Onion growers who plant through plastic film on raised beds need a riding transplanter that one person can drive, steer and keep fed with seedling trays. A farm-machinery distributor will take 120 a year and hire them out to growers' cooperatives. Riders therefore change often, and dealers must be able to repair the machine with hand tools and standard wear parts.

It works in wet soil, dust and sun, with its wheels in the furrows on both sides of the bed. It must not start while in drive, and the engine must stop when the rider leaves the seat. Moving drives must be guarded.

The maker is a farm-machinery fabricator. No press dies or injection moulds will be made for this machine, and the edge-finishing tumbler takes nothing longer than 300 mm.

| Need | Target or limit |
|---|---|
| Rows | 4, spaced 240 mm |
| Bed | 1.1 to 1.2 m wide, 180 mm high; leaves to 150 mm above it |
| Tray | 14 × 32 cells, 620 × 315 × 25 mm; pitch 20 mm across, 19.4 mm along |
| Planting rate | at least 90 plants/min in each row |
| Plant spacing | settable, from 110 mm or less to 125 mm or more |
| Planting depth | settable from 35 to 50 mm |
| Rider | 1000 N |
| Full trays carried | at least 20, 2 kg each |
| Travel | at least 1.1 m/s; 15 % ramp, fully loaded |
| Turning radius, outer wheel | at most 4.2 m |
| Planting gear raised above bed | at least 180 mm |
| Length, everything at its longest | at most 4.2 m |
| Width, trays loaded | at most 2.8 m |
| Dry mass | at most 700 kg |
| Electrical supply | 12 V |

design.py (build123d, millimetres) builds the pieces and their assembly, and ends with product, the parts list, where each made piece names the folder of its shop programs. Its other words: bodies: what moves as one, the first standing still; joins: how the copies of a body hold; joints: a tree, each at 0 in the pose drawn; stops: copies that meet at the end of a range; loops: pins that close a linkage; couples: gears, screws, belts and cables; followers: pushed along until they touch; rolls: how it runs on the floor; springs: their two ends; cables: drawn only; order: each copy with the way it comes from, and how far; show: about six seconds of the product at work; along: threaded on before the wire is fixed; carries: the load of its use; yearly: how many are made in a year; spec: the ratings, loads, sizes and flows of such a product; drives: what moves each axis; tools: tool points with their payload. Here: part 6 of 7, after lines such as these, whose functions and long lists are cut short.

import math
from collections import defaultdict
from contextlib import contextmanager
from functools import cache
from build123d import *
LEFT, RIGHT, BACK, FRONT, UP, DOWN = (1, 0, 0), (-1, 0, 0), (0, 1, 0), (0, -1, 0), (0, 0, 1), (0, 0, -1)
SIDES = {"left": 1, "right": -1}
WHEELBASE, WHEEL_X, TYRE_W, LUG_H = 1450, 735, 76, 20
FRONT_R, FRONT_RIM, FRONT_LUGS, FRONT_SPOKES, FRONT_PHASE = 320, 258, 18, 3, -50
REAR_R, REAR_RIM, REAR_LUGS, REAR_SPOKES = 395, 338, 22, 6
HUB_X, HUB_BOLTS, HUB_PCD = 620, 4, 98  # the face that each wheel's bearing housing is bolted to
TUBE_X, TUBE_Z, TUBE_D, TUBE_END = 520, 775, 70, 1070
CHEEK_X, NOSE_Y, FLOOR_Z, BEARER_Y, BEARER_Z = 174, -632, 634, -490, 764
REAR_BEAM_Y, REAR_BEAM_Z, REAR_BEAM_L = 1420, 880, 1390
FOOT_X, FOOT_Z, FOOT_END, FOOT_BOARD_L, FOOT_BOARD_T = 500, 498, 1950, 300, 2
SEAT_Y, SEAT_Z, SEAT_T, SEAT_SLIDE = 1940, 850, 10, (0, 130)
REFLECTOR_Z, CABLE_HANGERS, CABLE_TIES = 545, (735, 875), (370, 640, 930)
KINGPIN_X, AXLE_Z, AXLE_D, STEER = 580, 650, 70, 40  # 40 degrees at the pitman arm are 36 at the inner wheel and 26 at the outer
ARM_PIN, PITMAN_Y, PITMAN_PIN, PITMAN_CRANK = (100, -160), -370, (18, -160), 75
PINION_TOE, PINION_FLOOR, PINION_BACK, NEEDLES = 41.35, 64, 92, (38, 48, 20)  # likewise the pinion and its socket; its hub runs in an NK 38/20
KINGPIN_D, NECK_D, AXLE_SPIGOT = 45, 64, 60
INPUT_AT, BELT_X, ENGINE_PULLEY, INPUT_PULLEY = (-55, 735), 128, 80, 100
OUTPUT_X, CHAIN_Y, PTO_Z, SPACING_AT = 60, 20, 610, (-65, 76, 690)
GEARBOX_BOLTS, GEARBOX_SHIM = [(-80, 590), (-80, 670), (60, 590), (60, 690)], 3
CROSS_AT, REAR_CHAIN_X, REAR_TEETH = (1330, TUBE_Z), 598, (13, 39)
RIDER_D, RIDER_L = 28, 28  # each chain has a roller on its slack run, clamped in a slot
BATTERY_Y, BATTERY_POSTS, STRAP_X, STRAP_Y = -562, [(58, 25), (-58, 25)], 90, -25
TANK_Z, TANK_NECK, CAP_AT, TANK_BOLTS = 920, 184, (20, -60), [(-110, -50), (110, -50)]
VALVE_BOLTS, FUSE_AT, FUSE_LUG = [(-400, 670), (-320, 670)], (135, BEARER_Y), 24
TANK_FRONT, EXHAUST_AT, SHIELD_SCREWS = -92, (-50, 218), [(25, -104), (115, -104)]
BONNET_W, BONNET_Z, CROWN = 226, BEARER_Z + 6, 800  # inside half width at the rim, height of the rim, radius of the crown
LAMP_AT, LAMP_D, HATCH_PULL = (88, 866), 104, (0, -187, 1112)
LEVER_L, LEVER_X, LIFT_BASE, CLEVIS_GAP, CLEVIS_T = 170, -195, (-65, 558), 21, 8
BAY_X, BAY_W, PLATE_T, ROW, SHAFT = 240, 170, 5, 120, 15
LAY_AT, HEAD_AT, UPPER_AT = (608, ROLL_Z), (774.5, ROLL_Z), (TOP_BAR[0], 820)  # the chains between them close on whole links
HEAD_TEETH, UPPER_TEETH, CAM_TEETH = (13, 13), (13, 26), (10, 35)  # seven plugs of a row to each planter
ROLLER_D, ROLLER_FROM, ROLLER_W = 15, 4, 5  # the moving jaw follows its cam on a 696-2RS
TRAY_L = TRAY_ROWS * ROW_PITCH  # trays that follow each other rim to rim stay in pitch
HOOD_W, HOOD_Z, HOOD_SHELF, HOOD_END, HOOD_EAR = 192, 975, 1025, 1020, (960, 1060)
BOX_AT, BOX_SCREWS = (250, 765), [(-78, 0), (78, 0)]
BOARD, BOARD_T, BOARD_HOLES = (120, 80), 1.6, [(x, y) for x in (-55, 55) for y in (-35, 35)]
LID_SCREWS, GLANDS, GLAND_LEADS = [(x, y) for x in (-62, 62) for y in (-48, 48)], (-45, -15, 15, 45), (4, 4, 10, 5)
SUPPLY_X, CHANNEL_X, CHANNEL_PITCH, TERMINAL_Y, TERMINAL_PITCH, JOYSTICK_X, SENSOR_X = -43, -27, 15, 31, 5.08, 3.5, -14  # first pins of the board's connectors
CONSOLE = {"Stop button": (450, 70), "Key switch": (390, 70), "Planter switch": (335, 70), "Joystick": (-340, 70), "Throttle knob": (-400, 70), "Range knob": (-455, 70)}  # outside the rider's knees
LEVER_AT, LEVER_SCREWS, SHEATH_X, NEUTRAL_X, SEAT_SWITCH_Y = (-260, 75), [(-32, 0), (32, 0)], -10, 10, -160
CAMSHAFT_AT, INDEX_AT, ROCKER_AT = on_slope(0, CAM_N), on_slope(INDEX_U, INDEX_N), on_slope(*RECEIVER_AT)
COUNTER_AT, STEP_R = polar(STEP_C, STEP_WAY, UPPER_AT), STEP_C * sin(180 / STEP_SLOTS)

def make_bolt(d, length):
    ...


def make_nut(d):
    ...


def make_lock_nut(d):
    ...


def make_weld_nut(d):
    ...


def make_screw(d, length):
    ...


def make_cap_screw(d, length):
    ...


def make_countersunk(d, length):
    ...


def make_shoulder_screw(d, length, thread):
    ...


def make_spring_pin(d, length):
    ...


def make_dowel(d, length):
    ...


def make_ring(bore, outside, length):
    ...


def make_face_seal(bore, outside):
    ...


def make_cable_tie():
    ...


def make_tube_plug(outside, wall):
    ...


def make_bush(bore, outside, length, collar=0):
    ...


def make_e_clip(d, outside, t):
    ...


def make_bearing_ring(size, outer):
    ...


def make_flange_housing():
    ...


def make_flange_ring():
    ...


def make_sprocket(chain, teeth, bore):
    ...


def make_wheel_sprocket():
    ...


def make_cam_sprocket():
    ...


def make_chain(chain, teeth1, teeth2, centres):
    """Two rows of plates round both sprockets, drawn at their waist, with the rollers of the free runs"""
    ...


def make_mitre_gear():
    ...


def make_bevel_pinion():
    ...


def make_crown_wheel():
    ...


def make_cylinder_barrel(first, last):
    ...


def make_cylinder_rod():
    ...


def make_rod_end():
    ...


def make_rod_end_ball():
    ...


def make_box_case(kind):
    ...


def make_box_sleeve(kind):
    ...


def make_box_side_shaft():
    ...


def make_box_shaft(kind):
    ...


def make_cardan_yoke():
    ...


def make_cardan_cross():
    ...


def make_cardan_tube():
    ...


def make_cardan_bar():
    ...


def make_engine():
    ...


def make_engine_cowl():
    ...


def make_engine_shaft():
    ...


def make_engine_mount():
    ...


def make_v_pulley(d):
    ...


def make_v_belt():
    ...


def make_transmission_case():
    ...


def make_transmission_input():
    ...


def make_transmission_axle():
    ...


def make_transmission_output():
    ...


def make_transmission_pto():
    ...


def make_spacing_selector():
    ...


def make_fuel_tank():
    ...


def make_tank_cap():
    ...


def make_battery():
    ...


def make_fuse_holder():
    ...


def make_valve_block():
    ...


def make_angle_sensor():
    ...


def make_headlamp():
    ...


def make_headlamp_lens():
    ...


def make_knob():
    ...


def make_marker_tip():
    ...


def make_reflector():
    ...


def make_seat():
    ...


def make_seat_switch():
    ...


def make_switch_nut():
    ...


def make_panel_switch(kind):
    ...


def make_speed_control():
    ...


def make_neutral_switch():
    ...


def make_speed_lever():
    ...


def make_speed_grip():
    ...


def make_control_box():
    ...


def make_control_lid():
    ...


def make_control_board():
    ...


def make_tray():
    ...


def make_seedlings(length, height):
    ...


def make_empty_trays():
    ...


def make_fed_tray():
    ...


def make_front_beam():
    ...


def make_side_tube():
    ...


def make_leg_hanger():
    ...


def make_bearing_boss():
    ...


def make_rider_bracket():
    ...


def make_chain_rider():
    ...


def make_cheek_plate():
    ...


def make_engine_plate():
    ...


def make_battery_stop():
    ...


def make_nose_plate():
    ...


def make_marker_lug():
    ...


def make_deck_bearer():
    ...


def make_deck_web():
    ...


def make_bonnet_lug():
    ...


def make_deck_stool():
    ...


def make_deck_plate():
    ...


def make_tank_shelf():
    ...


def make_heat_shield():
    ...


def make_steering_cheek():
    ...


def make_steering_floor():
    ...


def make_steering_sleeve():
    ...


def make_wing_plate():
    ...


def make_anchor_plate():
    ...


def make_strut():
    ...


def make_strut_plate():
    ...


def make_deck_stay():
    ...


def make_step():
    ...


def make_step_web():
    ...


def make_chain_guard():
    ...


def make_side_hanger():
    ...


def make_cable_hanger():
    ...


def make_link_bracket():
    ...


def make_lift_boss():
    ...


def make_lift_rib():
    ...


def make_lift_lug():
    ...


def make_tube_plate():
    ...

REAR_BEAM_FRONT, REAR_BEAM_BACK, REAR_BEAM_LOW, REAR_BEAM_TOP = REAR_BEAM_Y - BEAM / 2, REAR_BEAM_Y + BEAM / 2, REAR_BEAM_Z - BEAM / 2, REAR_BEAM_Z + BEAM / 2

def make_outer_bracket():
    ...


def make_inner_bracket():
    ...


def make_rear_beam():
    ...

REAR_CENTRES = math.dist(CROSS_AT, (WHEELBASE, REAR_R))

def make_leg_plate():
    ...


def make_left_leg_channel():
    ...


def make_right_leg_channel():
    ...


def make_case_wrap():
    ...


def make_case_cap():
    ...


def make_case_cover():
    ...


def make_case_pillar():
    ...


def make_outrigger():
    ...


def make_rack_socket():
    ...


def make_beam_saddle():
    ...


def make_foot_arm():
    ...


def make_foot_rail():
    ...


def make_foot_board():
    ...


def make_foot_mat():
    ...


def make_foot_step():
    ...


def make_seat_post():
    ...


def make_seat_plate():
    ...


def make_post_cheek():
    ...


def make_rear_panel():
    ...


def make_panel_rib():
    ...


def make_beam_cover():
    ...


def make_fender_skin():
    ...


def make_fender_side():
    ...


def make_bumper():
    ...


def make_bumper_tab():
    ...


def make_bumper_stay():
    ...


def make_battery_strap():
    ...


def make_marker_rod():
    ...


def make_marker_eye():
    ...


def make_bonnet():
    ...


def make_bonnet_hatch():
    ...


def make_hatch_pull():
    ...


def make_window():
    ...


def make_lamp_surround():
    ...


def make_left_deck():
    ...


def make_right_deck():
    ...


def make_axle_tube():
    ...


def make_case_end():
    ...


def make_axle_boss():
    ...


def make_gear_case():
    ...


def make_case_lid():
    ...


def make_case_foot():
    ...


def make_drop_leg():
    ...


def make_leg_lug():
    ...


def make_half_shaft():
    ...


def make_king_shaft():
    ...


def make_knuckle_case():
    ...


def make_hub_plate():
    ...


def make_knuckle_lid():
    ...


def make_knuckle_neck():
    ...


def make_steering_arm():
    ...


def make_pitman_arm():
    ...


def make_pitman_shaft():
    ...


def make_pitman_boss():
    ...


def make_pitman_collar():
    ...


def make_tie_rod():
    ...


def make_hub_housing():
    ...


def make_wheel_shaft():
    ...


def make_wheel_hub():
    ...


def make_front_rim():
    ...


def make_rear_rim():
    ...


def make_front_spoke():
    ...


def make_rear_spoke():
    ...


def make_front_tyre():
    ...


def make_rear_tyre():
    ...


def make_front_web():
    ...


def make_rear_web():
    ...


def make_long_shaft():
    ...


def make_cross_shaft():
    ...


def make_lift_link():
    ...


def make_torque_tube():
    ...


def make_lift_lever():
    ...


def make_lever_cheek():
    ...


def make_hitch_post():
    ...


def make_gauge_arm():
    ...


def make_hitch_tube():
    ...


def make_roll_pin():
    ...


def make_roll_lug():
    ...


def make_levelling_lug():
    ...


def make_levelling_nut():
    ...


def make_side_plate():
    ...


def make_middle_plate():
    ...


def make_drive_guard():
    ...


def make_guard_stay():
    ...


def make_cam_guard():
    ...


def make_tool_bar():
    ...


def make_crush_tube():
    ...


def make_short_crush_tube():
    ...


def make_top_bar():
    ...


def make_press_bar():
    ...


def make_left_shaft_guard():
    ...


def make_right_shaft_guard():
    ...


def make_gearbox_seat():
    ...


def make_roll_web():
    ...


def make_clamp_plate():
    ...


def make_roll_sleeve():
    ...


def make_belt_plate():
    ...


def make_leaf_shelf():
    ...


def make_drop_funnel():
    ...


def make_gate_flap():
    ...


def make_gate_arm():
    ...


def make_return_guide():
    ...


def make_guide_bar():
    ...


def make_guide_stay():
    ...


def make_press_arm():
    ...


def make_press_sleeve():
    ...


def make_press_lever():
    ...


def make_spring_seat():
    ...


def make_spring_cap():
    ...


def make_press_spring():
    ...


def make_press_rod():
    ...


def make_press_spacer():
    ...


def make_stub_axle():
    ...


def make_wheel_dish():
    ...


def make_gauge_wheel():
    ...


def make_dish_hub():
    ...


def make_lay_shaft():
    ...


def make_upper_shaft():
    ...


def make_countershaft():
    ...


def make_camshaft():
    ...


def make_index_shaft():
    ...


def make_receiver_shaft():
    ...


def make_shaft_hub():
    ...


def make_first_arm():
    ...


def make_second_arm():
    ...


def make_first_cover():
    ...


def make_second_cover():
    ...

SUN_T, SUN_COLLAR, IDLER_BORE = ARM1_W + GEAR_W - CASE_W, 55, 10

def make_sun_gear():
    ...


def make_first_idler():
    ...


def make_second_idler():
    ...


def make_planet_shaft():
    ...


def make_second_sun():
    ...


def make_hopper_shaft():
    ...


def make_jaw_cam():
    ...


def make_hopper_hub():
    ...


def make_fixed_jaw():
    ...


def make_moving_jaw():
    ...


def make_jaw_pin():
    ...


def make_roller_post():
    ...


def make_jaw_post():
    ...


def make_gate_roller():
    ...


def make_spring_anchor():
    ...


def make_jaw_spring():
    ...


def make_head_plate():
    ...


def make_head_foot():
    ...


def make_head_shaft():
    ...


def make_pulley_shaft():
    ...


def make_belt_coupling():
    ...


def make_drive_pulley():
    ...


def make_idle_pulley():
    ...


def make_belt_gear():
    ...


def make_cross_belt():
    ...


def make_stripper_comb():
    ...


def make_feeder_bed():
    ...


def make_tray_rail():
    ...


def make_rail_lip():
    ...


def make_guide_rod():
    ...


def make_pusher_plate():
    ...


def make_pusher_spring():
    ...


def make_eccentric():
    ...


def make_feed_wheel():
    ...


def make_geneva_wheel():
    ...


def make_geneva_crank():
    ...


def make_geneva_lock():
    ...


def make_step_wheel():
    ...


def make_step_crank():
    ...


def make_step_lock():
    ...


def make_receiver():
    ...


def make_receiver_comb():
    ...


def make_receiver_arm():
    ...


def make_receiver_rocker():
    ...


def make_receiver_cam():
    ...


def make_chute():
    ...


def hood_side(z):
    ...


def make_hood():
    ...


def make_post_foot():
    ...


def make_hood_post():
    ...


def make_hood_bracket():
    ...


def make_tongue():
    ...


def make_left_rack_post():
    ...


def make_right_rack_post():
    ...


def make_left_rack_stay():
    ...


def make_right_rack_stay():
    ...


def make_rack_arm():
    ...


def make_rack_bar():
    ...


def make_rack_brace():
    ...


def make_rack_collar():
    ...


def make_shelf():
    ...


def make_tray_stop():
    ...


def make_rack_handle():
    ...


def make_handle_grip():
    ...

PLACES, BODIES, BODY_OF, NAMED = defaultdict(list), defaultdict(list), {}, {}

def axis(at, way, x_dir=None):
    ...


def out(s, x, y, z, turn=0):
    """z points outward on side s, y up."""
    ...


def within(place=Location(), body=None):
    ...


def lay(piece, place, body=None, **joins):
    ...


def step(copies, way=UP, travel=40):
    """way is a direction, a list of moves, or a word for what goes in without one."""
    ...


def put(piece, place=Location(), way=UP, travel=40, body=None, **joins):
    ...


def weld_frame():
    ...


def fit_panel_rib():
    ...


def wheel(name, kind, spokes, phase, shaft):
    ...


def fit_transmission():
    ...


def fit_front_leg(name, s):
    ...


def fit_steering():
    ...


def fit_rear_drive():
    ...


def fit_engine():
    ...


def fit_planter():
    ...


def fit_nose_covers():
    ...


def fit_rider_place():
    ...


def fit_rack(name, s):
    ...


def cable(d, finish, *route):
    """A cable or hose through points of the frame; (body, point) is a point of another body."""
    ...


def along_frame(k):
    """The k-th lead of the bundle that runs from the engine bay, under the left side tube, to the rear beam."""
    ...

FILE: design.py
def into_box(k, way):
    """Up through the k-th gland of the control box, from the front or, under the rear panel, from the back."""
    x, y = BOX_AT[0] + GLANDS[k], REAR_BEAM_BACK - 24
    return [*([(x + 30, 1385, 640)] if way == FRONT else [(x + 10, 1492, 690), (x, REAR_BEAM_BACK + 5, 630), (x, y - 6, 640)]), *[(x, y, z) for z in (668, 688, 714, 721)]]


def on_board(x, y, height):
    return BOX_AT[0] + x, REAR_BEAM_BACK - 12 - BOARD_T - height, BOX_AT[1] + y


def to_terminal(x):
    return [on_board(x, -TERMINAL_Y - 9, 7), on_board(x, -TERMINAL_Y - 2, 4)]


def to_plug(x):
    return [on_board(x + 10, -30, 16), on_board(x, TERMINAL_Y - 12, 17), on_board(x, TERMINAL_Y, 6)]


def up_to(switch, side):
    """To one of the terminals under a switch in the console."""
    x, y = CONSOLE[switch]
    return [(x + 6 * side, REAR_BEAM_Y + y, REAR_BEAM_TOP - 46.5 - by) for by in (35, 0)]


BLACK_LEAD, RED_LEAD, HOSE = "black rubber", "#e0405a plastic", "#2b2b2b plastic"
TERMINAL_Z, VALVE_X, COIL_X, FUSE_Z = FLOOR_Z + 148, CHEEK_X + 51, CHEEK_X + 47, BONNET_Z + 14
LOOM = [(245, -235, 748), *along_frame(2)[1:]]  # a sleeve round the thin cores, from the engine bay to the rear beam
TO_BOX, TO_CONSOLE = [*LOOM, *into_box(2, FRONT)], [*LOOM, (385, 1400, 622), (345, 1478, 632), (325, 1502, 700)]
NEUTRAL = lambda side: [(LEVER_AT[0] + NEUTRAL_X + 4 * side, REAR_BEAM_Y + LEVER_AT[1], REAR_BEAM_TOP - 22.5 - by) for by in (0, 50 + 6 * side)]
UNDER_CONSOLE = lambda k: [(x, 1486 + 5 * k, 800) for x in (-180, 0, 140)]
SEAT_LEAD = lambda k: [(x, y, z + 4 * k) for x, y, z in (
    (8 * k - 4, SEAT_Y + SEAT_SWITCH_Y, SEAT_Z - 18 - 4 * k), (8 * k - 4, SEAT_Y + SEAT_SWITCH_Y + 10, 805), (8 * k - 4, 1915, 790), *[(8 * k - 4, FOOT_END - 10, z) for z in (760, 730, 570, 540)],
    *[(x, FOOT_END - 10, 510) for x in (40, 70, 420, 450)], *[(FOOT_X - 12, y, 510) for y in (1900, 1870, 1680, 1650)], (FOOT_X - 12, 1600, 560), (FOOT_X - 12, 1525, 710), (FOOT_X - 14, 1512, 740), (420, 1496, 790))]  # down the seat post and up the left foot arm
COILS = [lambda k, y=y, z=z: [(COIL_X, y + 6 * k - 3, z), (COIL_X + 16, y + 25, z + 6), (252, -280, max(z, 700) + 12)] for y in (-380, -340) for z in (725, 615)]
LAMP = lambda k: [(LAMP_AT[0] + 12, NOSE_Y + 9, LAMP_AT[1] + 16 * k - 8), (150, -560, 850), (200, -470, 805), (212, -400, 765), (240, -300, 752)]
CABLES = [
    cable(6, RED_LEAD, (58, BATTERY_Y + 25, TERMINAL_Z), (70, BATTERY_Y + 38, 802), (98, BEARER_Y - 6, 792), (FUSE_AT[0] - 14, BEARER_Y, FUSE_Z)),
    cable(6, RED_LEAD, (FUSE_AT[0] + 5, BEARER_Y + 6, FUSE_Z), (155, -455, 786), (192, -400, 785), *along_frame(0), (380, 1400, 635), (350, 1465, 640), (340, 1492, 700), *up_to("Key switch", 1)),
    cable(4, RED_LEAD, *up_to("Key switch", 0)[::-1], *up_to("Stop button", 1)),
    cable(4, RED_LEAD, *up_to("Stop button", -1)[::-1], *into_box(0, BACK), *to_terminal(SUPPLY_X)),
    cable(3, RED_LEAD, *up_to("Stop button", -1)[::-1], *up_to("Planter switch", 1)),
    cable(4, BLACK_LEAD, (-58, BATTERY_Y + 25, TERMINAL_Z), (-45, BATTERY_Y + 30, 822), (120, -490, 822), (196, -420, 800), *along_frame(1), *into_box(1, FRONT), *to_terminal(SUPPLY_X + TERMINAL_PITCH)),
    cable(5, BLACK_LEAD, *up_to("Joystick", 0)[::-1], *into_box(3, BACK), *to_plug(JOYSTICK_X + 5)),
    cable(10, BLACK_LEAD, *TO_BOX),  # the sleeve, which carries no current
    *[cable(2, colour, *start(k), *TO_BOX, *to_terminal(CHANNEL_X + CHANNEL_PITCH * channel + TERMINAL_PITCH * k)) for channel, start in enumerate((*COILS, LAMP)) for k, colour in enumerate((RED_LEAD, BLACK_LEAD))],
    cable(4, BLACK_LEAD, (0, PITMAN_Y - 14, 620), (10, -480, 615), (30, -525, 600), (100, -520, 580), (195, -450, 585), (245, -400, 605), (256, -285, 700), *TO_BOX, *to_plug(SENSOR_X + 2.5)),  # three cores
    cable(2, RED_LEAD, (95, -380, 868), (150, -370, 860), (205, -290, 790), *TO_CONSOLE, *UNDER_CONSOLE(0)[::-1], *NEUTRAL(-1)[::-1]),  # starter relay
    cable(2, RED_LEAD, *NEUTRAL(1), *UNDER_CONSOLE(1), *up_to("Key switch", -1)),
    cable(2, RED_LEAD, (98, -250, 860), (150, -265, 850), (205, -270, 785), *TO_CONSOLE, (360, 1505, 770), *SEAT_LEAD(0)[::-1]),  # ignition relay
    cable(2, RED_LEAD, *SEAT_LEAD(1), *up_to("Stop button", -1)),
    cable(2, RED_LEAD, (104, -85, 795), (150, -140, 810), (205, -255, 780), *TO_CONSOLE, *up_to("Planter switch", -1)),  # clutch of the power take-off
    cable(2, BLACK_LEAD, (104, -75, 795), (155, -150, 822), (190, -400, 812), (120, -480, 828), (-45, BATTERY_Y + 30, 828), (-58, BATTERY_Y + 25, TERMINAL_Z)),
    cable(8, RED_LEAD, (58, BATTERY_Y + 25, TERMINAL_Z), (58, BATTERY_Y + 30, 830), (125, -440, 868), (95, -390, 868)),
    cable(8, BLACK_LEAD, (-58, BATTERY_Y + 25, TERMINAL_Z), (-58, BATTERY_Y + 35, 800), (-5, -470, 795), (20, -440, 780)),
    cable(12, HOSE, (VALVE_X, -375, 685), (262, -375, 680), (275, -330, 600), ("steering barrel", (257, -295, 540)), ("steering barrel", (257, -295, 502))),
    cable(12, HOSE, (VALVE_X, -375, 655), (245, -375, 645), (225, -350, 580), ("steering barrel", (135, -295, 540)), ("steering barrel", (135, -295, 502))),
    *[cable(12, HOSE, (VALVE_X, -345, 685 - 30 * k), (262 - 14 * k, -335, 680 - 30 * k), (250 - 14 * k, -232 + 14 * k, 600 - 14 * k), (100, -228 + 14 * k, 525), (-60, -225 + 14 * k, 522), (-200, -205 + 14 * k, 522), (-290 - 14 * k, y - 50, 545),
            ("lift barrel", (LEVER_X - 70, y, LIFT_BASE[1])), ("lift barrel", (LEVER_X - 41, y, LIFT_BASE[1]))) for k, y in enumerate((LIFT_BASE[0] + 38, LIFT_BASE[0] + 160))],
    *[cable(12, HOSE, (x, INPUT_AT[0] - 35, INPUT_AT[1]), (x, -135, 720), (x + 70, -212 - 14 * k, 665), (125, -212 - 14 * k, 660), (156, -216 - 14 * k, 690), (180, -222 - 14 * k, 720), (204, -250 - 14 * k, 700 - 14 * k), (200, -305, 685 - 30 * k)) for k, x in enumerate((-140, -120))],
    cable(8, HOSE, (-130, TANK_FRONT + 2, TANK_Z + 24), (-130, -150, 935), (-125, -205, 888), (-90, -238, 884)),
    cable(8, BLACK_LEAD, (LEVER_AT[0] + SHEATH_X, REAR_BEAM_Y + LEVER_AT[1], REAR_BEAM_TOP - 28.5), (LEVER_AT[0] + SHEATH_X, 1495, 760), (-330, 1460, 635), (-500, 1250, 670), (-532, 900, 718), (-532, 600, 716), (-532, 300, 715), (-468.5, 78, 705), (-330, 20, 710), (-160, -25, 795), (-105, -40, 795)),  # speed
    cable(6, BLACK_LEAD, *up_to("Throttle knob", 0)[::-1], (-390, 1492, 740), (-385, 1450, 622), (-495, 1250, 655), (-521, 900, 717), (-521, 600, 716), (-521, 300, 715), (-468.5, 78, 694), (-330, 34, 702), (-235, -15, 715), (-165, -45, 820), (-150, -150, 850), (-135, -240, 865), (-95, -262, 870)),  # throttle and choke
    cable(6, BLACK_LEAD, *up_to("Range knob", 0)[::-1], (-450, 1492, 740), (-440, 1450, 622), (-515, 1250, 660), (-541, 900, 718), (-541, 600, 717), (-541, 300, 715), (-500, 150, 718), (-468.5, 78, 718), (-330, 8, 716), (-175, -35, 785), (-105, -58, 790)),  # planting or travel range
]


def tie_cables():
    for name, s in SIDES.items():
        step([lay("Cable tie", axis((s * TUBE_X, y, TUBE_Z), BACK, (s * 10, 0, -58)), tie=NAMED[f"{name} side tube"]) for y in CABLE_TIES], "tied")
        put("Cable tie", axis((s * 330, 0, AXLE_Z), LEFT, (0, 40, 55)), "tied", tie=NAMED[f"{name} axle tube"])


def lay_out():
    weld_frame()
    fit_panel_rib()
    fit_transmission()
    front_axles = {name: fit_front_leg(name, s) for name, s in SIDES.items()}
    fit_engine()
    fit_steering()
    rear_axles = fit_rear_drive()
    fit_planter()
    fit_nose_covers()
    fit_rider_place()
    tie_cables()
    for name, s in SIDES.items():
        with within(out(s, HUB_X, 0, FRONT_R, 90)):
            wheel(f"{name} front wheel", "Front", FRONT_SPOKES, s * FRONT_PHASE, front_axles[name])
        with within(out(s, HUB_X, WHEELBASE, REAR_R)):
            wheel(f"{name} rear wheel", "Rear", REAR_SPOKES, 90, rear_axles[name])
        fit_rack(name, s)


lay_out()

if __name__ == "__main__":
    assembly = Compound(children=[
        *[at * make_front_beam() for at in PLACES["Front beam"]],  # Front beam
        *[at * make_rider_bracket() for at in PLACES["Rider bracket"]],  # Rider bracket
        *[at * make_cheek_plate() for at in PLACES["Cheek plate"]],  # Cheek plate
        *[at * make_link_bracket() for at in PLACES["Link bracket"]],  # Link bracket
        *[at * make_side_tube() for at in PLACES["Side tube"]],  # Side tube
        *[at * make_leg_hanger() for at in PLACES["Leg hanger"]],  # Leg hanger
        *[at * make_tube_plate() for at in PLACES["Tube plate"]],  # Tube plate
        *[at * make_bearing_boss() for at in PLACES["Bearing boss"]],  # Bearing boss
        *[at * make_cable_hanger() for at in PLACES["Cable hanger"]],  # Cable hanger
        *[at * make_step_web() for at in PLACES["Step web"]],  # Step web
        *[at * make_step() for at in PLACES["Step"]],  # Step
        *[at * make_deck_stool() for at in PLACES["Deck stool"]],  # Deck stool
        *[at * make_weld_nut(6) for at in PLACES["Weld nut M6"]],  # Weld nut M6
        *[at * make_side_hanger() for at in PLACES["Side hanger"]],  # Side hanger
        *[at * make_inner_bracket() for at in PLACES["Inner bracket"]],  # Inner bracket
        *[at * make_outer_bracket() for at in PLACES["Outer bracket"]],  # Outer bracket
        *[at * make_engine_plate() for at in PLACES["Engine plate"]],  # Engine plate
        *[at * make_battery_stop() for at in PLACES["Battery stop"]],  # Battery stop
        *[at * make_wing_plate() for at in PLACES["Wing plate"]],  # Wing plate
        *[at * make_steering_floor() for at in PLACES["Steering floor"]],  # Steering floor
        *[at * make_steering_sleeve() for at in PLACES["Steering sleeve"]],  # Steering sleeve
        *[at * make_steering_cheek() for at in PLACES["Steering cheek"]],  # Steering cheek
        *[at * make_nose_plate() for at in PLACES["Nose plate"]],  # Nose plate
        *[at * make_marker_lug() for at in PLACES["Marker lug"]],  # Marker lug
        *[at * make_deck_bearer() for at in PLACES["Deck bearer"]],  # Deck bearer
        *[at * make_tank_shelf() for at in PLACES["Tank shelf"]],  # Tank shelf
        *[at * make_lift_boss() for at in PLACES["Lift boss"]],  # Lift boss
        *[at * make_lift_rib() for at in PLACES["Lift rib"]],  # Lift rib
        *[at * make_lift_lug() for at in PLACES["Lift lug"]],  # Lift lug
        *[at * make_bumper_stay() for at in PLACES["Bumper stay"]],  # Bumper stay
        *[at * make_deck_web() for at in PLACES["Deck web"]],  # Deck web
        *[at * make_bonnet_lug() for at in PLACES["Bonnet lug"]],  # Bonnet lug
        *[at * make_anchor_plate() for at in PLACES["Anchor plate"]],  # Anchor plate
        *[at * make_strut() for at in PLACES["Strut"]],  # Strut
        *[at * make_strut_plate() for at in PLACES["Strut plate"]],  # Strut plate
        *[at * make_deck_stay() for at in PLACES["Deck stay"]],  # Deck stay
        *[at * make_deck_plate() for at in PLACES["Deck plate"]],  # Deck plate
        *[at * make_rear_beam() for at in PLACES["Rear beam"]],  # Rear beam
        *[at * make_leg_plate() for at in PLACES["Leg plate"]],  # Leg plate
        *[at * make_case_cap() for at in PLACES["Case cap"]],  # Case cap
        *[at * make_left_leg_channel() for at in PLACES["Left leg channel"]],  # Left leg channel
        *[at * make_outrigger() for at in PLACES["Outrigger"]],  # Outrigger
        *[at * make_rack_socket() for at in PLACES["Rack socket"]],  # Rack socket
        *[at * make_beam_saddle() for at in PLACES["Beam saddle"]],  # Beam saddle
        *[at * make_weld_nut(8) for at in PLACES["Weld nut M8"]],  # Weld nut M8
        *[at * make_foot_arm() for at in PLACES["Foot arm"]],  # Foot arm
        *[at * make_right_leg_channel() for at in PLACES["Right leg channel"]],  # Right leg channel
        *[at * make_foot_rail() for at in PLACES["Foot rail"]],  # Foot rail
        *[at * make_foot_board() for at in PLACES["Foot board"]],  # Foot board
        *[at * make_seat_post() for at in PLACES["Seat post"]],  # Seat post
        *[at * make_seat_plate() for at in PLACES["Seat plate"]],  # Seat plate
        *[at * make_post_cheek() for at in PLACES["Post cheek"]],  # Post cheek
        *[at * make_foot_step() for at in PLACES["Foot step"]],  # Foot step
        *[at * make_rear_panel() for at in PLACES["Rear panel"]],  # Rear panel
        *[at * make_panel_rib() for at in PLACES["Panel rib"]],  # Panel rib
        *[at * make_ring(6, 9, 14) for at in PLACES["Rivet nut M6"]],  # Rivet nut M6
        *[at * make_bush(16, 18, 10, 1.8) for at in PLACES["Bush 16x18x10 flanged"]],  # Bush 16x18x10 flanged
        *[at * make_transmission_case() for at in PLACES["Transmission case"]],  # Transmission case
        *[at * make_transmission_input() for at in PLACES["Transmission input"]],  # Transmission input
        *[at * make_transmission_axle() for at in PLACES["Transmission axle"]],  # Transmission axle
        *[at * make_transmission_output() for at in PLACES["Transmission output"]],  # Transmission output
        *[at * make_transmission_pto() for at in PLACES["Transmission pto"]],  # Transmission pto
        *[at * make_spacing_selector() for at in PLACES["Spacing selector"]],  # Spacing selector
        *[at * make_v_pulley(INPUT_PULLEY) for at in PLACES["Input pulley"]],  # Input pulley
        *[at * make_spring_pin(6, 40) for at in PLACES["Spring pin 6x40"]],  # Spring pin 6x40
        *[at * make_sprocket("10B", 13, 25) for at in PLACES["Sprocket 10B 13"]],  # Sprocket 10B 13
        *[at * make_spring_pin(8, 40) for at in PLACES["Spring pin 8x40"]],  # Spring pin 8x40
        *[at * make_ring(10.5, 26, GEARBOX_SHIM) for at in PLACES["Shim 10x26x3"]],  # Shim 10x26x3
        *[at * make_gear_case() for at in PLACES["Gear case"]],  # Gear case
        *[at * make_case_end() for at in PLACES["Case end"]],  # Case end
        *[at * make_axle_boss() for at in PLACES["Axle boss"]],  # Axle boss
        *[at * make_axle_tube() for at in PLACES["Axle tube"]],  # Axle tube
        *[at * make_case_foot() for at in PLACES["Case foot"]],  # Case foot
        *[at * make_drop_leg() for at in PLACES["Drop leg"]],  # Drop leg
        *[at * make_leg_lug() for at in PLACES["Leg lug"]],  # Leg lug
        *[at * make_bolt(10, 20) for at in PLACES["Bolt M10x20"]],  # Bolt M10x20
        *[at * make_half_shaft() for at in PLACES["Half shaft"]],  # Half shaft
        *[at * make_mitre_gear() for at in PLACES["Mitre gear"]],  # Mitre gear
        *[at * make_ring(8.4, 32, 3) for at in PLACES["End washer M8"]],  # End washer M8
        *[at * make_king_shaft() for at in PLACES["King shaft"]],  # King shaft
        *[at * make_case_lid() for at in PLACES["Case lid"]],  # Case lid
        *[at * make_bolt(6, 130) for at in PLACES["Bolt M6x130"]],  # Bolt M6x130
        *[at * make_ring(KINGPIN_D + 0.2, 62, 2) for at in PLACES["Thrust washer"]],  # Thrust washer
        *[at * make_knuckle_case() for at in PLACES["Knuckle case"]],  # Knuckle case
        *[at * make_hub_plate() for at in PLACES["Hub plate"]],  # Hub plate
        *[at * make_knuckle_neck() for at in PLACES["Knuckle neck"]],  # Knuckle neck
        *[at * make_steering_arm() for at in PLACES["Steering arm"]],  # Steering arm
        *[at * make_crown_wheel() for at in PLACES["Crown wheel"]],  # Crown wheel

        *[at * make_ring(13, 35, 5) for at in PLACES["End washer M12"]],  # End washer M12
        *[at * make_hub_housing() for at in PLACES["Hub housing"]],  # Hub housing
        *[at * make_wheel_shaft() for at in PLACES["Wheel shaft"]],  # Wheel shaft
        *[at * make_bearing_ring("6206", True) for at in PLACES["Bearing 6206 outer"]],  # Bearing 6206 outer
        *[at * make_bearing_ring("6206", False) for at in PLACES["Bearing 6206 inner"]],  # Bearing 6206 inner
        *[at * make_ring(30.1, 40, 16) for at in PLACES["Spacer 30x40x16"]],  # Spacer 30x40x16
        *[at * make_ring(40, 62, 10) for at in PLACES["Shaft seal"]],  # Shaft seal
        *[at * make_bolt(8, 16) for at in PLACES["Bolt M8x16"]],  # Bolt M8x16
        *[at * make_bevel_pinion() for at in PLACES["Bevel pinion"]],  # Bevel pinion
        *[at * make_bolt(8, 35) for at in PLACES["Bolt M8x35"]],  # Bolt M8x35
        *[at * make_ring(NEEDLES[0] + 0.04, *NEEDLES[1:]) for at in PLACES["Needle bearing"]],  # Needle bearing
        *[at * make_bush(45, 50, 25) for at in PLACES["Bush 45x50x25"]],  # Bush 45x50x25
        *[at * make_knuckle_lid() for at in PLACES["Knuckle lid"]],  # Knuckle lid
        *[at * make_bolt(6, 85) for at in PLACES["Bolt M6x85"]],  # Bolt M6x85
        *[at * make_engine_mount() for at in PLACES["Engine mount"]],  # Engine mount
        *[at * make_lock_nut(8) for at in PLACES["Lock nut M8"]],  # Lock nut M8
        *[at * make_engine() for at in PLACES["Engine"]],  # Engine
        *[at * make_engine_cowl() for at in PLACES["Engine cowl"]],  # Engine cowl
        *[at * make_engine_shaft() for at in PLACES["Engine shaft"]],  # Engine shaft
        *[at * make_v_pulley(ENGINE_PULLEY) for at in PLACES["Engine pulley"]],  # Engine pulley
        *[at * make_v_belt() for at in PLACES["V-belt"]],  # V-belt
        *[at * make_heat_shield() for at in PLACES["Heat shield"]],  # Heat shield
        *[at * make_screw(5, 12) for at in PLACES["Screw M5x12"]],  # Screw M5x12
        *[at * make_lock_nut(5) for at in PLACES["Lock nut M5"]],  # Lock nut M5
        *[at * make_fuel_tank() for at in PLACES["Fuel tank"]],  # Fuel tank
        *[at * make_tank_cap() for at in PLACES["Tank cap"]],  # Tank cap
        *[at * make_bolt(6, 12) for at in PLACES["Bolt M6x12"]],  # Bolt M6x12
        *[at * make_battery() for at in PLACES["Battery"]],  # Battery
        *[at * make_ring(13.6, 28, 10) for at in PLACES["Terminal boot"]],  # Terminal boot
        *[at * make_battery_strap() for at in PLACES["Battery strap"]],  # Battery strap
        *[at * make_fuse_holder() for at in PLACES["Fuse holder"]],  # Fuse holder
        *[at * make_angle_sensor() for at in PLACES["Angle sensor"]],  # Angle sensor
        *[at * make_bush(25, 28, 20, 1.8) for at in PLACES["Bush 25x28x20 flanged"]],  # Bush 25x28x20 flanged
        *[at * make_pitman_collar() for at in PLACES["Pitman collar"]],  # Pitman collar
        *[at * make_pitman_arm() for at in PLACES["Pitman arm"]],  # Pitman arm
        *[at * make_pitman_shaft() for at in PLACES["Pitman shaft"]],  # Pitman shaft
        *[at * make_pitman_boss() for at in PLACES["Pitman boss"]],  # Pitman boss
        *[at * make_dowel(10, 3) for at in PLACES["Sensor magnet"]],  # Sensor magnet
        *[at * make_cylinder_barrel(34, 160) for at in PLACES["Steering barrel"]],  # Steering barrel
        *[at * make_cylinder_rod() for at in PLACES["Steering ram"]],  # Steering ram
        *[at * make_shoulder_screw(16, 20, 12) for at in PLACES["Shoulder screw 16x20"]],  # Shoulder screw 16x20
        *[at * make_tie_rod() for at in PLACES["Tie rod"]],  # Tie rod
        *[at * make_nut(12) for at in PLACES["Nut M12"]],  # Nut M12
        *[at * make_rod_end() for at in PLACES["Rod end"]],  # Rod end
        *[at * make_rod_end_ball() for at in PLACES["Rod end ball"]],  # Rod end ball
        *[at * make_bolt(12, 55) for at in PLACES["Bolt M12x55"]],  # Bolt M12x55
        *[at * make_lock_nut(12) for at in PLACES["Lock nut M12"]],  # Lock nut M12
        *[at * make_bearing_ring("6005", True) for at in PLACES["Bearing 6005 outer"]],  # Bearing 6005 outer
        *[at * make_bearing_ring("6005", False) for at in PLACES["Bearing 6005 inner"]],  # Bearing 6005 inner
        *[at * make_box_side_shaft() for at in PLACES["Rear gearbox side shaft"]],  # Rear gearbox side shaft
        *[at * make_box_case("Rear gearbox") for at in PLACES["Rear gearbox case"]],  # Rear gearbox case
        *[at * make_box_sleeve("Rear gearbox") for at in PLACES["Rear gearbox sleeve"]],  # Rear gearbox sleeve
        *[at * make_box_shaft("Rear gearbox") for at in PLACES["Rear gearbox shaft"]],  # Rear gearbox shaft
        *[at * make_long_shaft() for at in PLACES["Long shaft"]],  # Long shaft
        *[at * make_chain("10B", 13, 13, TUBE_X - OUTPUT_X) for at in PLACES["Front chain"]],  # Front chain
        *[at * make_chain_rider() for at in PLACES["Chain rider"]],  # Chain rider
        *[at * make_ring(8.2, 12, RIDER_L) for at in PLACES["Spacer 8x12x28"]],  # Spacer 8x12x28
        *[at * make_ring(8.4, 24, 2) for at in PLACES["Large washer M8"]],  # Large washer M8
        *[at * make_bolt(8, 55) for at in PLACES["Bolt M8x55"]],  # Bolt M8x55
        *[at * make_chain_guard() for at in PLACES["Chain guard"]],  # Chain guard
        *[at * make_screw(6, 16) for at in PLACES["Screw M6x16"]],  # Screw M6x16
        *[at * make_lock_nut(6) for at in PLACES["Lock nut M6"]],  # Lock nut M6
        *[at * make_cross_shaft() for at in PLACES["Cross shaft"]],  # Cross shaft
        *[at * make_flange_housing() for at in PLACES["Flange bearing housing"]],  # Flange bearing housing
        *[at * make_flange_ring() for at in PLACES["Flange bearing ring"]],  # Flange bearing ring
        *[at * make_bolt(10, 30) for at in PLACES["Bolt M10x30"]],  # Bolt M10x30
        *[at * make_wheel_sprocket() for at in PLACES["Sprocket 10B 39"]],  # Sprocket 10B 39
        *[at * make_chain("10B", *REAR_TEETH, REAR_CENTRES) for at in PLACES["Rear chain"]],  # Rear chain
        *[at * make_case_cover() for at in PLACES["Case cover"]],  # Case cover
        *[at * make_case_wrap() for at in PLACES["Case wrap"]],  # Case wrap
        *[at * make_case_pillar() for at in PLACES["Case pillar"]],  # Case pillar
        *[at * make_bolt(6, 55) for at in PLACES["Bolt M6x55"]],  # Bolt M6x55
        *[at * make_cardan_yoke() for at in PLACES["Front yoke"]],  # Front yoke
        *[at * make_cardan_cross() for at in PLACES["Front cross"]],  # Front cross
        *[at * make_cardan_tube() for at in PLACES["Cardan tube"]],  # Cardan tube
        *[at * make_tool_bar() for at in PLACES["Tool bar"]],  # Tool bar
        *[at * make_crush_tube() for at in PLACES["Crush tube"]],  # Crush tube
        *[at * make_side_plate() for at in PLACES["Side plate"]],  # Side plate
        *[at * make_middle_plate() for at in PLACES["Middle plate"]],  # Middle plate
        *[at * make_top_bar() for at in PLACES["Top bar"]],  # Top bar
        *[at * make_short_crush_tube() for at in PLACES["Short crush tube"]],  # Short crush tube
        *[at * make_press_bar() for at in PLACES["Press bar"]],  # Press bar
        *[at * make_gearbox_seat() for at in PLACES["Gearbox seat"]],  # Gearbox seat
        *[at * make_roll_sleeve() for at in PLACES["Roll sleeve"]],  # Roll sleeve
        *[at * make_roll_web() for at in PLACES["Roll web"]],  # Roll web
        *[at * make_clamp_plate() for at in PLACES["Clamp plate"]],  # Clamp plate
        *[at * make_spring_seat() for at in PLACES["Spring seat"]],  # Spring seat
        *[at * make_belt_plate() for at in PLACES["Belt plate"]],  # Belt plate
        *[at * make_left_shaft_guard() for at in PLACES["Left shaft guard"]],  # Left shaft guard
        *[at * make_leaf_shelf() for at in PLACES["Leaf shelf"]],  # Leaf shelf
        *[at * make_drop_funnel() for at in PLACES["Drop funnel"]],  # Drop funnel
        *[at * make_return_guide() for at in PLACES["Return guide"]],  # Return guide
        *[at * make_guide_bar() for at in PLACES["Guide bar"]],  # Guide bar
        *[at * make_guide_stay() for at in PLACES["Guide stay"]],  # Guide stay
        *[at * make_right_shaft_guard() for at in PLACES["Right shaft guard"]],  # Right shaft guard
        *[at * make_bush(15, 17, 5, 1.8) for at in PLACES["Bush 15x17x5 flanged"]],  # Bush 15x17x5 flanged
        *[at * make_bush(30, 34, 30) for at in PLACES["Bush 30x34x30"]],  # Bush 30x34x30
        *[at * make_box_case("Belt gearbox") for at in PLACES["Belt gearbox case"]],  # Belt gearbox case
        *[at * make_box_sleeve("Belt gearbox") for at in PLACES["Belt gearbox sleeve"]],  # Belt gearbox sleeve
        *[at * make_box_shaft("Belt gearbox") for at in PLACES["Belt gearbox shaft"]],  # Belt gearbox shaft
        *[at * make_belt_coupling() for at in PLACES["Belt coupling"]],  # Belt coupling
        *[at * make_bush(12, 14, 10, 1.8) for at in PLACES["Bush 12x14x10 flanged"]],  # Bush 12x14x10 flanged
        *[at * make_belt_gear() for at in PLACES["Belt gear"]],  # Belt gear
        *[at * make_pulley_shaft() for at in PLACES["Pulley shaft"]],  # Pulley shaft
        *[at * make_drive_pulley() for at in PLACES["Drive pulley"]],  # Drive pulley
        *[at * make_idle_pulley() for at in PLACES["Idle pulley"]],  # Idle pulley
        *[at * make_ring(4.1, 6, 30) for at in PLACES["Spacer 4x6x30"]],  # Spacer 4x6x30
        *[at * make_cross_belt() for at in PLACES["Cross belt"]],  # Cross belt
        *[at * make_stripper_comb() for at in PLACES["Stripper comb"]],  # Stripper comb
        *[at * make_cap_screw(4, 55) for at in PLACES["Screw M4x55"]],  # Screw M4x55
        *[at * make_head_foot() for at in PLACES["Head foot"]],  # Head foot
        *[at * make_head_plate() for at in PLACES["Head plate"]],  # Head plate
        *[at * make_sprocket("06B", 13, SHAFT) for at in PLACES["Sprocket 06B 13"]],  # Sprocket 06B 13
        *[at * make_head_shaft() for at in PLACES["Head shaft"]],  # Head shaft
        *[at * make_spring_pin(4, 24) for at in PLACES["Spring pin 4x24"]],  # Spring pin 4x24
        *[at * make_sun_gear() for at in PLACES["Sun gear"]],  # Sun gear
        *[at * make_countersunk(4, 20) for at in PLACES["Countersunk M4x20"]],  # Countersunk M4x20
        *[at * make_face_seal(SUN_COLLAR, 71) for at in PLACES["Face seal 55"]],  # Face seal 55
        *[at * make_bearing_ring("6002", True) for at in PLACES["Bearing 6002 outer"]],  # Bearing 6002 outer
        *[at * make_bearing_ring("6002", False) for at in PLACES["Bearing 6002 inner"]],  # Bearing 6002 inner
        *[at * make_ring(15.1, 20, 2) for at in PLACES["Spacer 15x20x2"]],  # Spacer 15x20x2
        *[at * make_first_arm() for at in PLACES["First arm"]],  # First arm
        *[at * make_face_seal(24, 41) for at in PLACES["Face seal 24"]],  # Face seal 24
        *[at * make_second_sun() for at in PLACES["Second sun"]],  # Second sun
        *[at * make_dowel(8, 24) for at in PLACES["Dowel 8x24"]],  # Dowel 8x24
        *[at * make_first_idler() for at in PLACES["First idler"]],  # First idler
        *[at * make_bush(8, 10, 10) for at in PLACES["Bush 8x10x10"]],  # Bush 8x10x10
        *[at * make_planet_shaft() for at in PLACES["Planet shaft"]],  # Planet shaft
        *[at * make_first_cover() for at in PLACES["First cover"]],  # First cover
        *[at * make_screw(4, 12) for at in PLACES["Screw M4x12"]],  # Screw M4x12
        *[at * make_spring_pin(4, 30) for at in PLACES["Spring pin 4x30"]],  # Spring pin 4x30
        *[at * make_second_arm() for at in PLACES["Second arm"]],  # Second arm
        *[at * make_bush(15, 17, 14) for at in PLACES["Bush 15x17x14"]],  # Bush 15x17x14
        *[at * make_jaw_cam() for at in PLACES["Jaw cam"]],  # Jaw cam
        *[at * make_second_idler() for at in PLACES["Second idler"]],  # Second idler
        *[at * make_hopper_shaft() for at in PLACES["Hopper shaft"]],  # Hopper shaft
        *[at * make_second_cover() for at in PLACES["Second cover"]],  # Second cover
        *[at * make_fixed_jaw() for at in PLACES["Fixed jaw"]],  # Fixed jaw
        *[at * make_hopper_hub() for at in PLACES["Hopper hub"]],  # Hopper hub
        *[at * make_jaw_post() for at in PLACES["Jaw post"]],  # Jaw post
        *[at * make_roller_post() for at in PLACES["Roller post"]],  # Roller post
        *[at * make_ring(6, ROLLER_D, ROLLER_W) for at in PLACES["Cam roller"]],  # Cam roller
        *[at * make_moving_jaw() for at in PLACES["Moving jaw"]],  # Moving jaw
        *[at * make_jaw_pin() for at in PLACES["Jaw pin"]],  # Jaw pin
        *[at * make_e_clip(5, 11, 0.7) for at in PLACES["E-clip 5"]],  # E-clip 5
        *[at * make_gate_roller() for at in PLACES["Gate roller"]],  # Gate roller
        *[at * make_jaw_spring() for at in PLACES["Jaw spring"]],  # Jaw spring
        *[at * make_gate_flap() for at in PLACES["Gate flap"]],  # Gate flap
        *[at * make_gate_arm() for at in PLACES["Gate arm"]],  # Gate arm
        *[at * make_spring_anchor() for at in PLACES["Spring anchor"]],  # Spring anchor
        *[at * make_bolt(10, 60) for at in PLACES["Bolt M10x60"]],  # Bolt M10x60
        *[at * make_receiver() for at in PLACES["Receiver"]],  # Receiver
        *[at * make_receiver_comb() for at in PLACES["Receiver comb"]],  # Receiver comb
        *[at * make_receiver_arm() for at in PLACES["Receiver arm"]],  # Receiver arm
        *[at * make_shaft_hub() for at in PLACES["Shaft hub"]],  # Shaft hub
        *[at * make_receiver_shaft() for at in PLACES["Receiver shaft"]],  # Receiver shaft
        *[at * make_receiver_rocker() for at in PLACES["Receiver rocker"]],  # Receiver rocker
        *[at * make_dowel(10, 24) for at in PLACES["Dowel 10x24"]],  # Dowel 10x24
        *[at * make_feeder_bed() for at in PLACES["Feeder bed"]],  # Feeder bed
        *[at * make_tray_rail() for at in PLACES["Tray rail"]],  # Tray rail
        *[at * make_rail_lip() for at in PLACES["Rail lip"]],  # Rail lip
        *[at * make_chute() for at in PLACES["Chute"]],  # Chute
        *[at * make_ring(4.3, 9, 0.8) for at in PLACES["Washer M4"]],  # Washer M4
        *[at * make_lock_nut(4) for at in PLACES["Lock nut M4"]],  # Lock nut M4
        *[at * make_guide_rod() for at in PLACES["Guide rod"]],  # Guide rod
        *[at * make_fed_tray() for at in PLACES["Fed tray"]],  # Fed tray
        *[at * make_seedlings(420, 70) for at in PLACES["Fed seedlings"]],  # Fed seedlings
        *[at * make_pusher_spring() for at in PLACES["Pusher spring"]],  # Pusher spring
        *[at * make_pusher_plate() for at in PLACES["Pusher plate"]],  # Pusher plate
        *[at * make_dowel(5, 80) for at in PLACES["Dowel 5x80"]],  # Dowel 5x80
        *[at * make_bush(10, 14, 35) for at in PLACES["Bush 10x14x35"]],  # Bush 10x14x35
        *[at * make_ring(6.4, 12, 1.6) for at in PLACES["Washer M6"]],  # Washer M6
        *[at * make_feed_wheel() for at in PLACES["Feed wheel"]],  # Feed wheel
        *[at * make_geneva_wheel() for at in PLACES["Geneva wheel"]],  # Geneva wheel
        *[at * make_index_shaft() for at in PLACES["Index shaft"]],  # Index shaft
        *[at * make_eccentric() for at in PLACES["Eccentric"]],  # Eccentric
        *[at * make_cam_sprocket() for at in PLACES["Sprocket 06B 35"]],  # Sprocket 06B 35
        *[at * make_geneva_crank() for at in PLACES["Geneva crank"]],  # Geneva crank
        *[at * make_geneva_lock() for at in PLACES["Geneva lock"]],  # Geneva lock
        *[at * make_camshaft() for at in PLACES["Camshaft"]],  # Camshaft
        *[at * make_receiver_cam() for at in PLACES["Receiver cam"]],  # Receiver cam
        *[at * make_box_case("Lay gearbox") for at in PLACES["Lay gearbox case"]],  # Lay gearbox case
        *[at * make_box_sleeve("Lay gearbox") for at in PLACES["Lay gearbox sleeve"]],  # Lay gearbox sleeve
        *[at * make_box_shaft("Lay gearbox") for at in PLACES["Lay gearbox shaft"]],  # Lay gearbox shaft
        *[at * make_lay_shaft() for at in PLACES["Lay shaft"]],  # Lay shaft
        *[at * make_step_wheel() for at in PLACES["Step wheel"]],  # Step wheel
        *[at * make_step_crank() for at in PLACES["Step crank"]],  # Step crank
        *[at * make_step_lock() for at in PLACES["Step lock"]],  # Step lock
        *[at * make_sprocket("06B", 26, SHAFT) for at in PLACES["Sprocket 06B 26"]],  # Sprocket 06B 26
        *[at * make_sprocket("06B", 10, SHAFT) for at in PLACES["Sprocket 06B 10"]],  # Sprocket 06B 10
        *[at * make_countershaft() for at in PLACES["Countershaft"]],  # Countershaft
        *[at * make_drive_guard() for at in PLACES["Drive guard"]],  # Drive guard
        *[at * make_guard_stay() for at in PLACES["Guard stay"]],  # Guard stay
        *[at * make_cam_guard() for at in PLACES["Cam guard"]],  # Cam guard
        *[at * make_upper_shaft() for at in PLACES["Upper shaft"]],  # Upper shaft
        *[at * make_chain("06B", *CAM_TEETH, math.dist(COUNTER_AT, CAMSHAFT_AT)) for at in PLACES["Cam chain"]],  # Cam chain
        *[at * make_chain("06B", *UPPER_TEETH, math.dist(LAY_AT, COUNTER_AT)) for at in PLACES["Upper chain"]],  # Upper chain
        *[at * make_chain("06B", *HEAD_TEETH, math.dist(LAY_AT, HEAD_AT)) for at in PLACES["Head chain"]],  # Head chain
        *[at * make_cardan_yoke() for at in PLACES["Rear yoke"]],  # Rear yoke
        *[at * make_cardan_cross() for at in PLACES["Rear cross"]],  # Rear cross
        *[at * make_cardan_bar() for at in PLACES["Cardan bar"]],  # Cardan bar
        *[at * make_spring_cap() for at in PLACES["Spring cap"]],  # Spring cap
        *[at * make_bolt(8, 20) for at in PLACES["Bolt M8x20"]],  # Bolt M8x20
        *[at * make_press_spring() for at in PLACES["Press spring"]],  # Press spring
        *[at * make_press_sleeve() for at in PLACES["Press sleeve"]],  # Press sleeve
        *[at * make_press_lever() for at in PLACES["Press lever"]],  # Press lever
        *[at * make_press_arm() for at in PLACES["Press arm"]],  # Press arm
        *[at * make_stub_axle() for at in PLACES["Stub axle"]],  # Stub axle
        *[at * make_bush(12, 14, 15) for at in PLACES["Bush 12x14x15"]],  # Bush 12x14x15
        *[at * make_dish_hub() for at in PLACES["Dish hub"]],  # Dish hub
        *[at * make_wheel_dish() for at in PLACES["Press wheel"]],  # Press wheel
        *[at * make_ring(12.2, 20, 1) for at in PLACES["Washer 12x20x1"]],  # Washer 12x20x1
        *[at * make_e_clip(9, 18.5, 1.1) for at in PLACES["E-clip 9"]],  # E-clip 9
        *[at * make_press_spacer() for at in PLACES["Press spacer"]],  # Press spacer
        *[at * make_press_rod() for at in PLACES["Press rod"]],  # Press rod
        *[at * make_hitch_tube() for at in PLACES["Hitch tube"]],  # Hitch tube
        *[at * make_roll_pin() for at in PLACES["Roll pin"]],  # Roll pin
        *[at * make_roll_lug() for at in PLACES["Roll lug"]],  # Roll lug
        *[at * make_levelling_lug() for at in PLACES["Levelling lug"]],  # Levelling lug
        *[at * make_levelling_nut() for at in PLACES["Levelling nut"]],  # Levelling nut
        *[at * make_hitch_post() for at in PLACES["Hitch post"]],  # Hitch post
        *[at * make_bolt(12, 25) for at in PLACES["Bolt M12x25"]],  # Bolt M12x25
        *[at * make_cylinder_barrel(34, 140) for at in PLACES["Lift barrel"]],  # Lift barrel
        *[at * make_cylinder_rod() for at in PLACES["Lift ram"]],  # Lift ram
        *[at * make_torque_tube() for at in PLACES["Torque tube"]],  # Torque tube
        *[at * make_lift_lever() for at in PLACES["Lift lever"]],  # Lift lever
        *[at * make_lever_cheek() for at in PLACES["Lever cheek"]],  # Lever cheek
        *[at * make_lift_link() for at in PLACES["Lift link"]],  # Lift link
        *[at * make_ring(16.2, 28, 2) for at in PLACES["Shim 16x28x2"]],  # Shim 16x28x2
        *[at * make_shoulder_screw(16, 16, 12) for at in PLACES["Shoulder screw 16x16"]],  # Shoulder screw 16x16
        *[at * make_gauge_arm() for at in PLACES["Gauge arm"]],  # Gauge arm
        *[at * make_gauge_wheel() for at in PLACES["Gauge wheel"]],  # Gauge wheel
        *[at * make_shoulder_screw(16, 30, 12) for at in PLACES["Shoulder screw 16x30"]],  # Shoulder screw 16x30
        *[at * make_post_foot() for at in PLACES["Post foot"]],  # Post foot
        *[at * make_hood_post() for at in PLACES["Hood post"]],  # Hood post
        *[at * make_hood_bracket() for at in PLACES["Hood bracket"]],  # Hood bracket
        *[at * make_tongue() for at in PLACES["Tongue"]],  # Tongue
        *[at * make_screw(4, 6) for at in PLACES["Screw M4x6"]],  # Screw M4x6
        *[at * make_hood() for at in PLACES["Hood"]],  # Hood
        *[at * make_tube_plug(32, 5) for at in PLACES["Tube plug 32"]],  # Tube plug 32
        *[at * make_ring(6.2, 16, 2) for at in PLACES["Rubber washer"]],  # Rubber washer
        *[at * make_ring(6.2, 16, hood_side(HOOD_EAR[1]) - BAY_W - PLATE_T) for at in PLACES["Hood spacer"]],  # Hood spacer
        *[at * make_screw(5, 25) for at in PLACES["Screw M5x25"]],  # Screw M5x25
        *[at * make_valve_block() for at in PLACES["Valve block"]],  # Valve block
        *[at * make_left_deck() for at in PLACES["Left deck"]],  # Left deck
        *[at * make_right_deck() for at in PLACES["Right deck"]],  # Right deck
        *[at * make_bumper() for at in PLACES["Bumper"]],  # Bumper
        *[at * make_bumper_tab() for at in PLACES["Bumper tab"]],  # Bumper tab
        *[at * make_screw(8, 25) for at in PLACES["Screw M8x25"]],  # Screw M8x25
        *[at * make_bonnet() for at in PLACES["Bonnet"]],  # Bonnet
        *[at * make_bonnet_hatch() for at in PLACES["Bonnet hatch"]],  # Bonnet hatch
        *[at * make_hatch_pull() for at in PLACES["Hatch pull"]],  # Hatch pull
        *[at * make_window() for at in PLACES["Window"]],  # Window
        *[at * make_lamp_surround() for at in PLACES["Lamp surround"]],  # Lamp surround
        *[at * make_ring(LAMP_D - 16, LAMP_D - 9.8, 4) for at in PLACES["Lamp ring"]],  # Lamp ring
        *[at * make_headlamp() for at in PLACES["Headlamp"]],  # Headlamp
        *[at * make_headlamp_lens() for at in PLACES["Headlamp lens"]],  # Headlamp lens
        *[at * make_knob() for at in PLACES["Knob"]],  # Knob
        *[at * make_marker_eye() for at in PLACES["Marker eye"]],  # Marker eye
        *[at * make_marker_rod() for at in PLACES["Marker rod"]],  # Marker rod
        *[at * make_marker_tip() for at in PLACES["Marker tip"]],  # Marker tip
        *[at * make_ring(10.2, 20, 1.1) for at in PLACES["Disc spring"]],  # Disc spring
        *[at * make_bolt(10, 45) for at in PLACES["Bolt M10x45"]],  # Bolt M10x45
        *[at * make_lock_nut(10) for at in PLACES["Lock nut M10"]],  # Lock nut M10
        *[at * make_control_box() for at in PLACES["Control box"]],  # Control box
        *[at * make_control_board() for at in PLACES["Control board"]],  # Control board
        *[at * make_screw(3, 6) for at in PLACES["Screw M3x6"]],  # Screw M3x6
        *[at * make_control_lid() for at in PLACES["Control lid"]],  # Control lid
        *[at * make_beam_cover() for at in PLACES["Beam cover"]],  # Beam cover
        *[at * make_panel_switch("Stop button") for at in PLACES["Stop button"]],  # Stop button
        *[at * make_switch_nut() for at in PLACES["Switch nut"]],  # Switch nut
        *[at * make_panel_switch("Key switch") for at in PLACES["Key switch"]],  # Key switch
        *[at * make_panel_switch("Planter switch") for at in PLACES["Planter switch"]],  # Planter switch
        *[at * make_panel_switch("Joystick") for at in PLACES["Joystick"]],  # Joystick
        *[at * make_panel_switch("Throttle knob") for at in PLACES["Throttle knob"]],  # Throttle knob
        *[at * make_panel_switch("Range knob") for at in PLACES["Range knob"]],  # Range knob
        *[at * make_speed_control() for at in PLACES["Speed control"]],  # Speed control
        *[at * make_speed_lever() for at in PLACES["Speed lever"]],  # Speed lever
        *[at * make_speed_grip() for at in PLACES["Speed grip"]],  # Speed grip
        *[at * make_neutral_switch() for at in PLACES["Neutral switch"]],  # Neutral switch
        *[at * make_fender_skin() for at in PLACES["Fender skin"]],  # Fender skin
        *[at * make_fender_side() for at in PLACES["Fender side"]],  # Fender side
        *[at * make_reflector() for at in PLACES["Reflector"]],  # Reflector
        *[at * make_foot_mat() for at in PLACES["Foot mat"]],  # Foot mat
        *[at * make_seat() for at in PLACES["Seat"]],  # Seat
        *[at * make_seat_switch() for at in PLACES["Seat switch"]],  # Seat switch
        *[at * make_cable_tie() for at in PLACES["Cable tie"]],  # Cable tie
        *[at * make_wheel_hub() for at in PLACES["Wheel hub"]],  # Wheel hub
        *[at * make_front_spoke() for at in PLACES["Front spoke"]],  # Front spoke
        *[at * make_front_rim() for at in PLACES["Front rim"]],  # Front rim
        *[at * make_front_web() for at in PLACES["Front web"]],  # Front web
        *[at * make_front_tyre() for at in PLACES["Front tyre"]],  # Front tyre
        *[at * make_rear_spoke() for at in PLACES["Rear spoke"]],  # Rear spoke
        *[at * make_rear_rim() for at in PLACES["Rear rim"]],  # Rear rim
        *[at * make_rear_web() for at in PLACES["Rear web"]],  # Rear web
        *[at * make_rear_tyre() for at in PLACES["Rear tyre"]],  # Rear tyre
        *[at * make_left_rack_post() for at in PLACES["Left rack post"]],  # Left rack post
        *[at * make_rack_collar() for at in PLACES["Rack collar"]],  # Rack collar
        *[at * make_rack_bar() for at in PLACES["Rack bar"]],  # Rack bar
        *[at * make_rack_brace() for at in PLACES["Rack brace"]],  # Rack brace
        *[at * make_rack_handle() for at in PLACES["Rack handle"]],  # Rack handle
        *[at * make_left_rack_stay() for at in PLACES["Left rack stay"]],  # Left rack stay
        *[at * make_rack_arm() for at in PLACES["Rack arm"]],  # Rack arm
        *[at * make_shelf() for at in PLACES["Shelf"]],  # Shelf
        *[at * make_tray_stop() for at in PLACES["Tray stop"]],  # Tray stop
        *[at * make_handle_grip() for at in PLACES["Handle grip"]],  # Handle grip
        *[at * make_tube_plug(20, 2) for at in PLACES["Tube plug 20"]],  # Tube plug 20
        *[at * make_tray() for at in PLACES["Tray"]],  # Tray
        *[at * make_seedlings(TRAY_L - 12, 98) for at in PLACES["Seedlings"]],  # Seedlings
        *[at * make_empty_trays() for at in PLACES["Empty trays"]],  # Empty trays
        *[at * make_right_rack_post() for at in PLACES["Right rack post"]],  # Right rack post
        *[at * make_right_rack_stay() for at in PLACES["Right rack stay"]],  # Right rack stay
    ])

STEEL, S355, C45, ALLOY, SHAFTING, GEAR_STEEL = "mild steel S235", "structural steel S355", "steel C45", "alloy steel 42CrMo4", "hardened shaft steel", "case-hardening steel 16MnCr5"
STAINLESS, ALUMINIUM, BRONZE = "stainless steel 304", "aluminium 6061-T6", "phosphor bronze"
GREY, BLACK, WHITE, RED, SMOKED = "#a6abb1 paint", "black paint", "white paint", "#d92430 plastic", "#3a2a28 plastic"
ZINC, BRIGHT, BLACKENED, CAST = "zinc steel", "steel", "blackened steel", "#b4b6b8 paint"
ENGINE = "petrol engine (four-stroke motor) 212 cc, 4.5 kW at 3600 rpm, electric start, charging coil 12 V 10 A"  # with its starter and ignition relays
TRANSMISSION = ("hydrostatic transmission: pump, hydraulic motor with reliefs and gearbox, with differential, spring brake that closes in neutral, 100 bar oil pump, "
                "six planting gears on a detent selector, a travel range that uncouples the PTO, "
                "and ground-timed PTO with a 12 V one-position clutch and brake and a 30 N m overload clutch that re-engages in phase")
REAR_GEARBOX = "right-angle gearbox 3:1 with limited-slip differential, shafts 25, 400 N m"
SPEED_CONTROL = "friction control lever for a push-pull cable, with neutral detent and neutral switch"
SEAT = "pan seat, 370 wide, four M8 inserts, with a presence switch 2 A"


def made(folder, material, finish):
    return {"folder": folder, "material": material, "finish": finish}
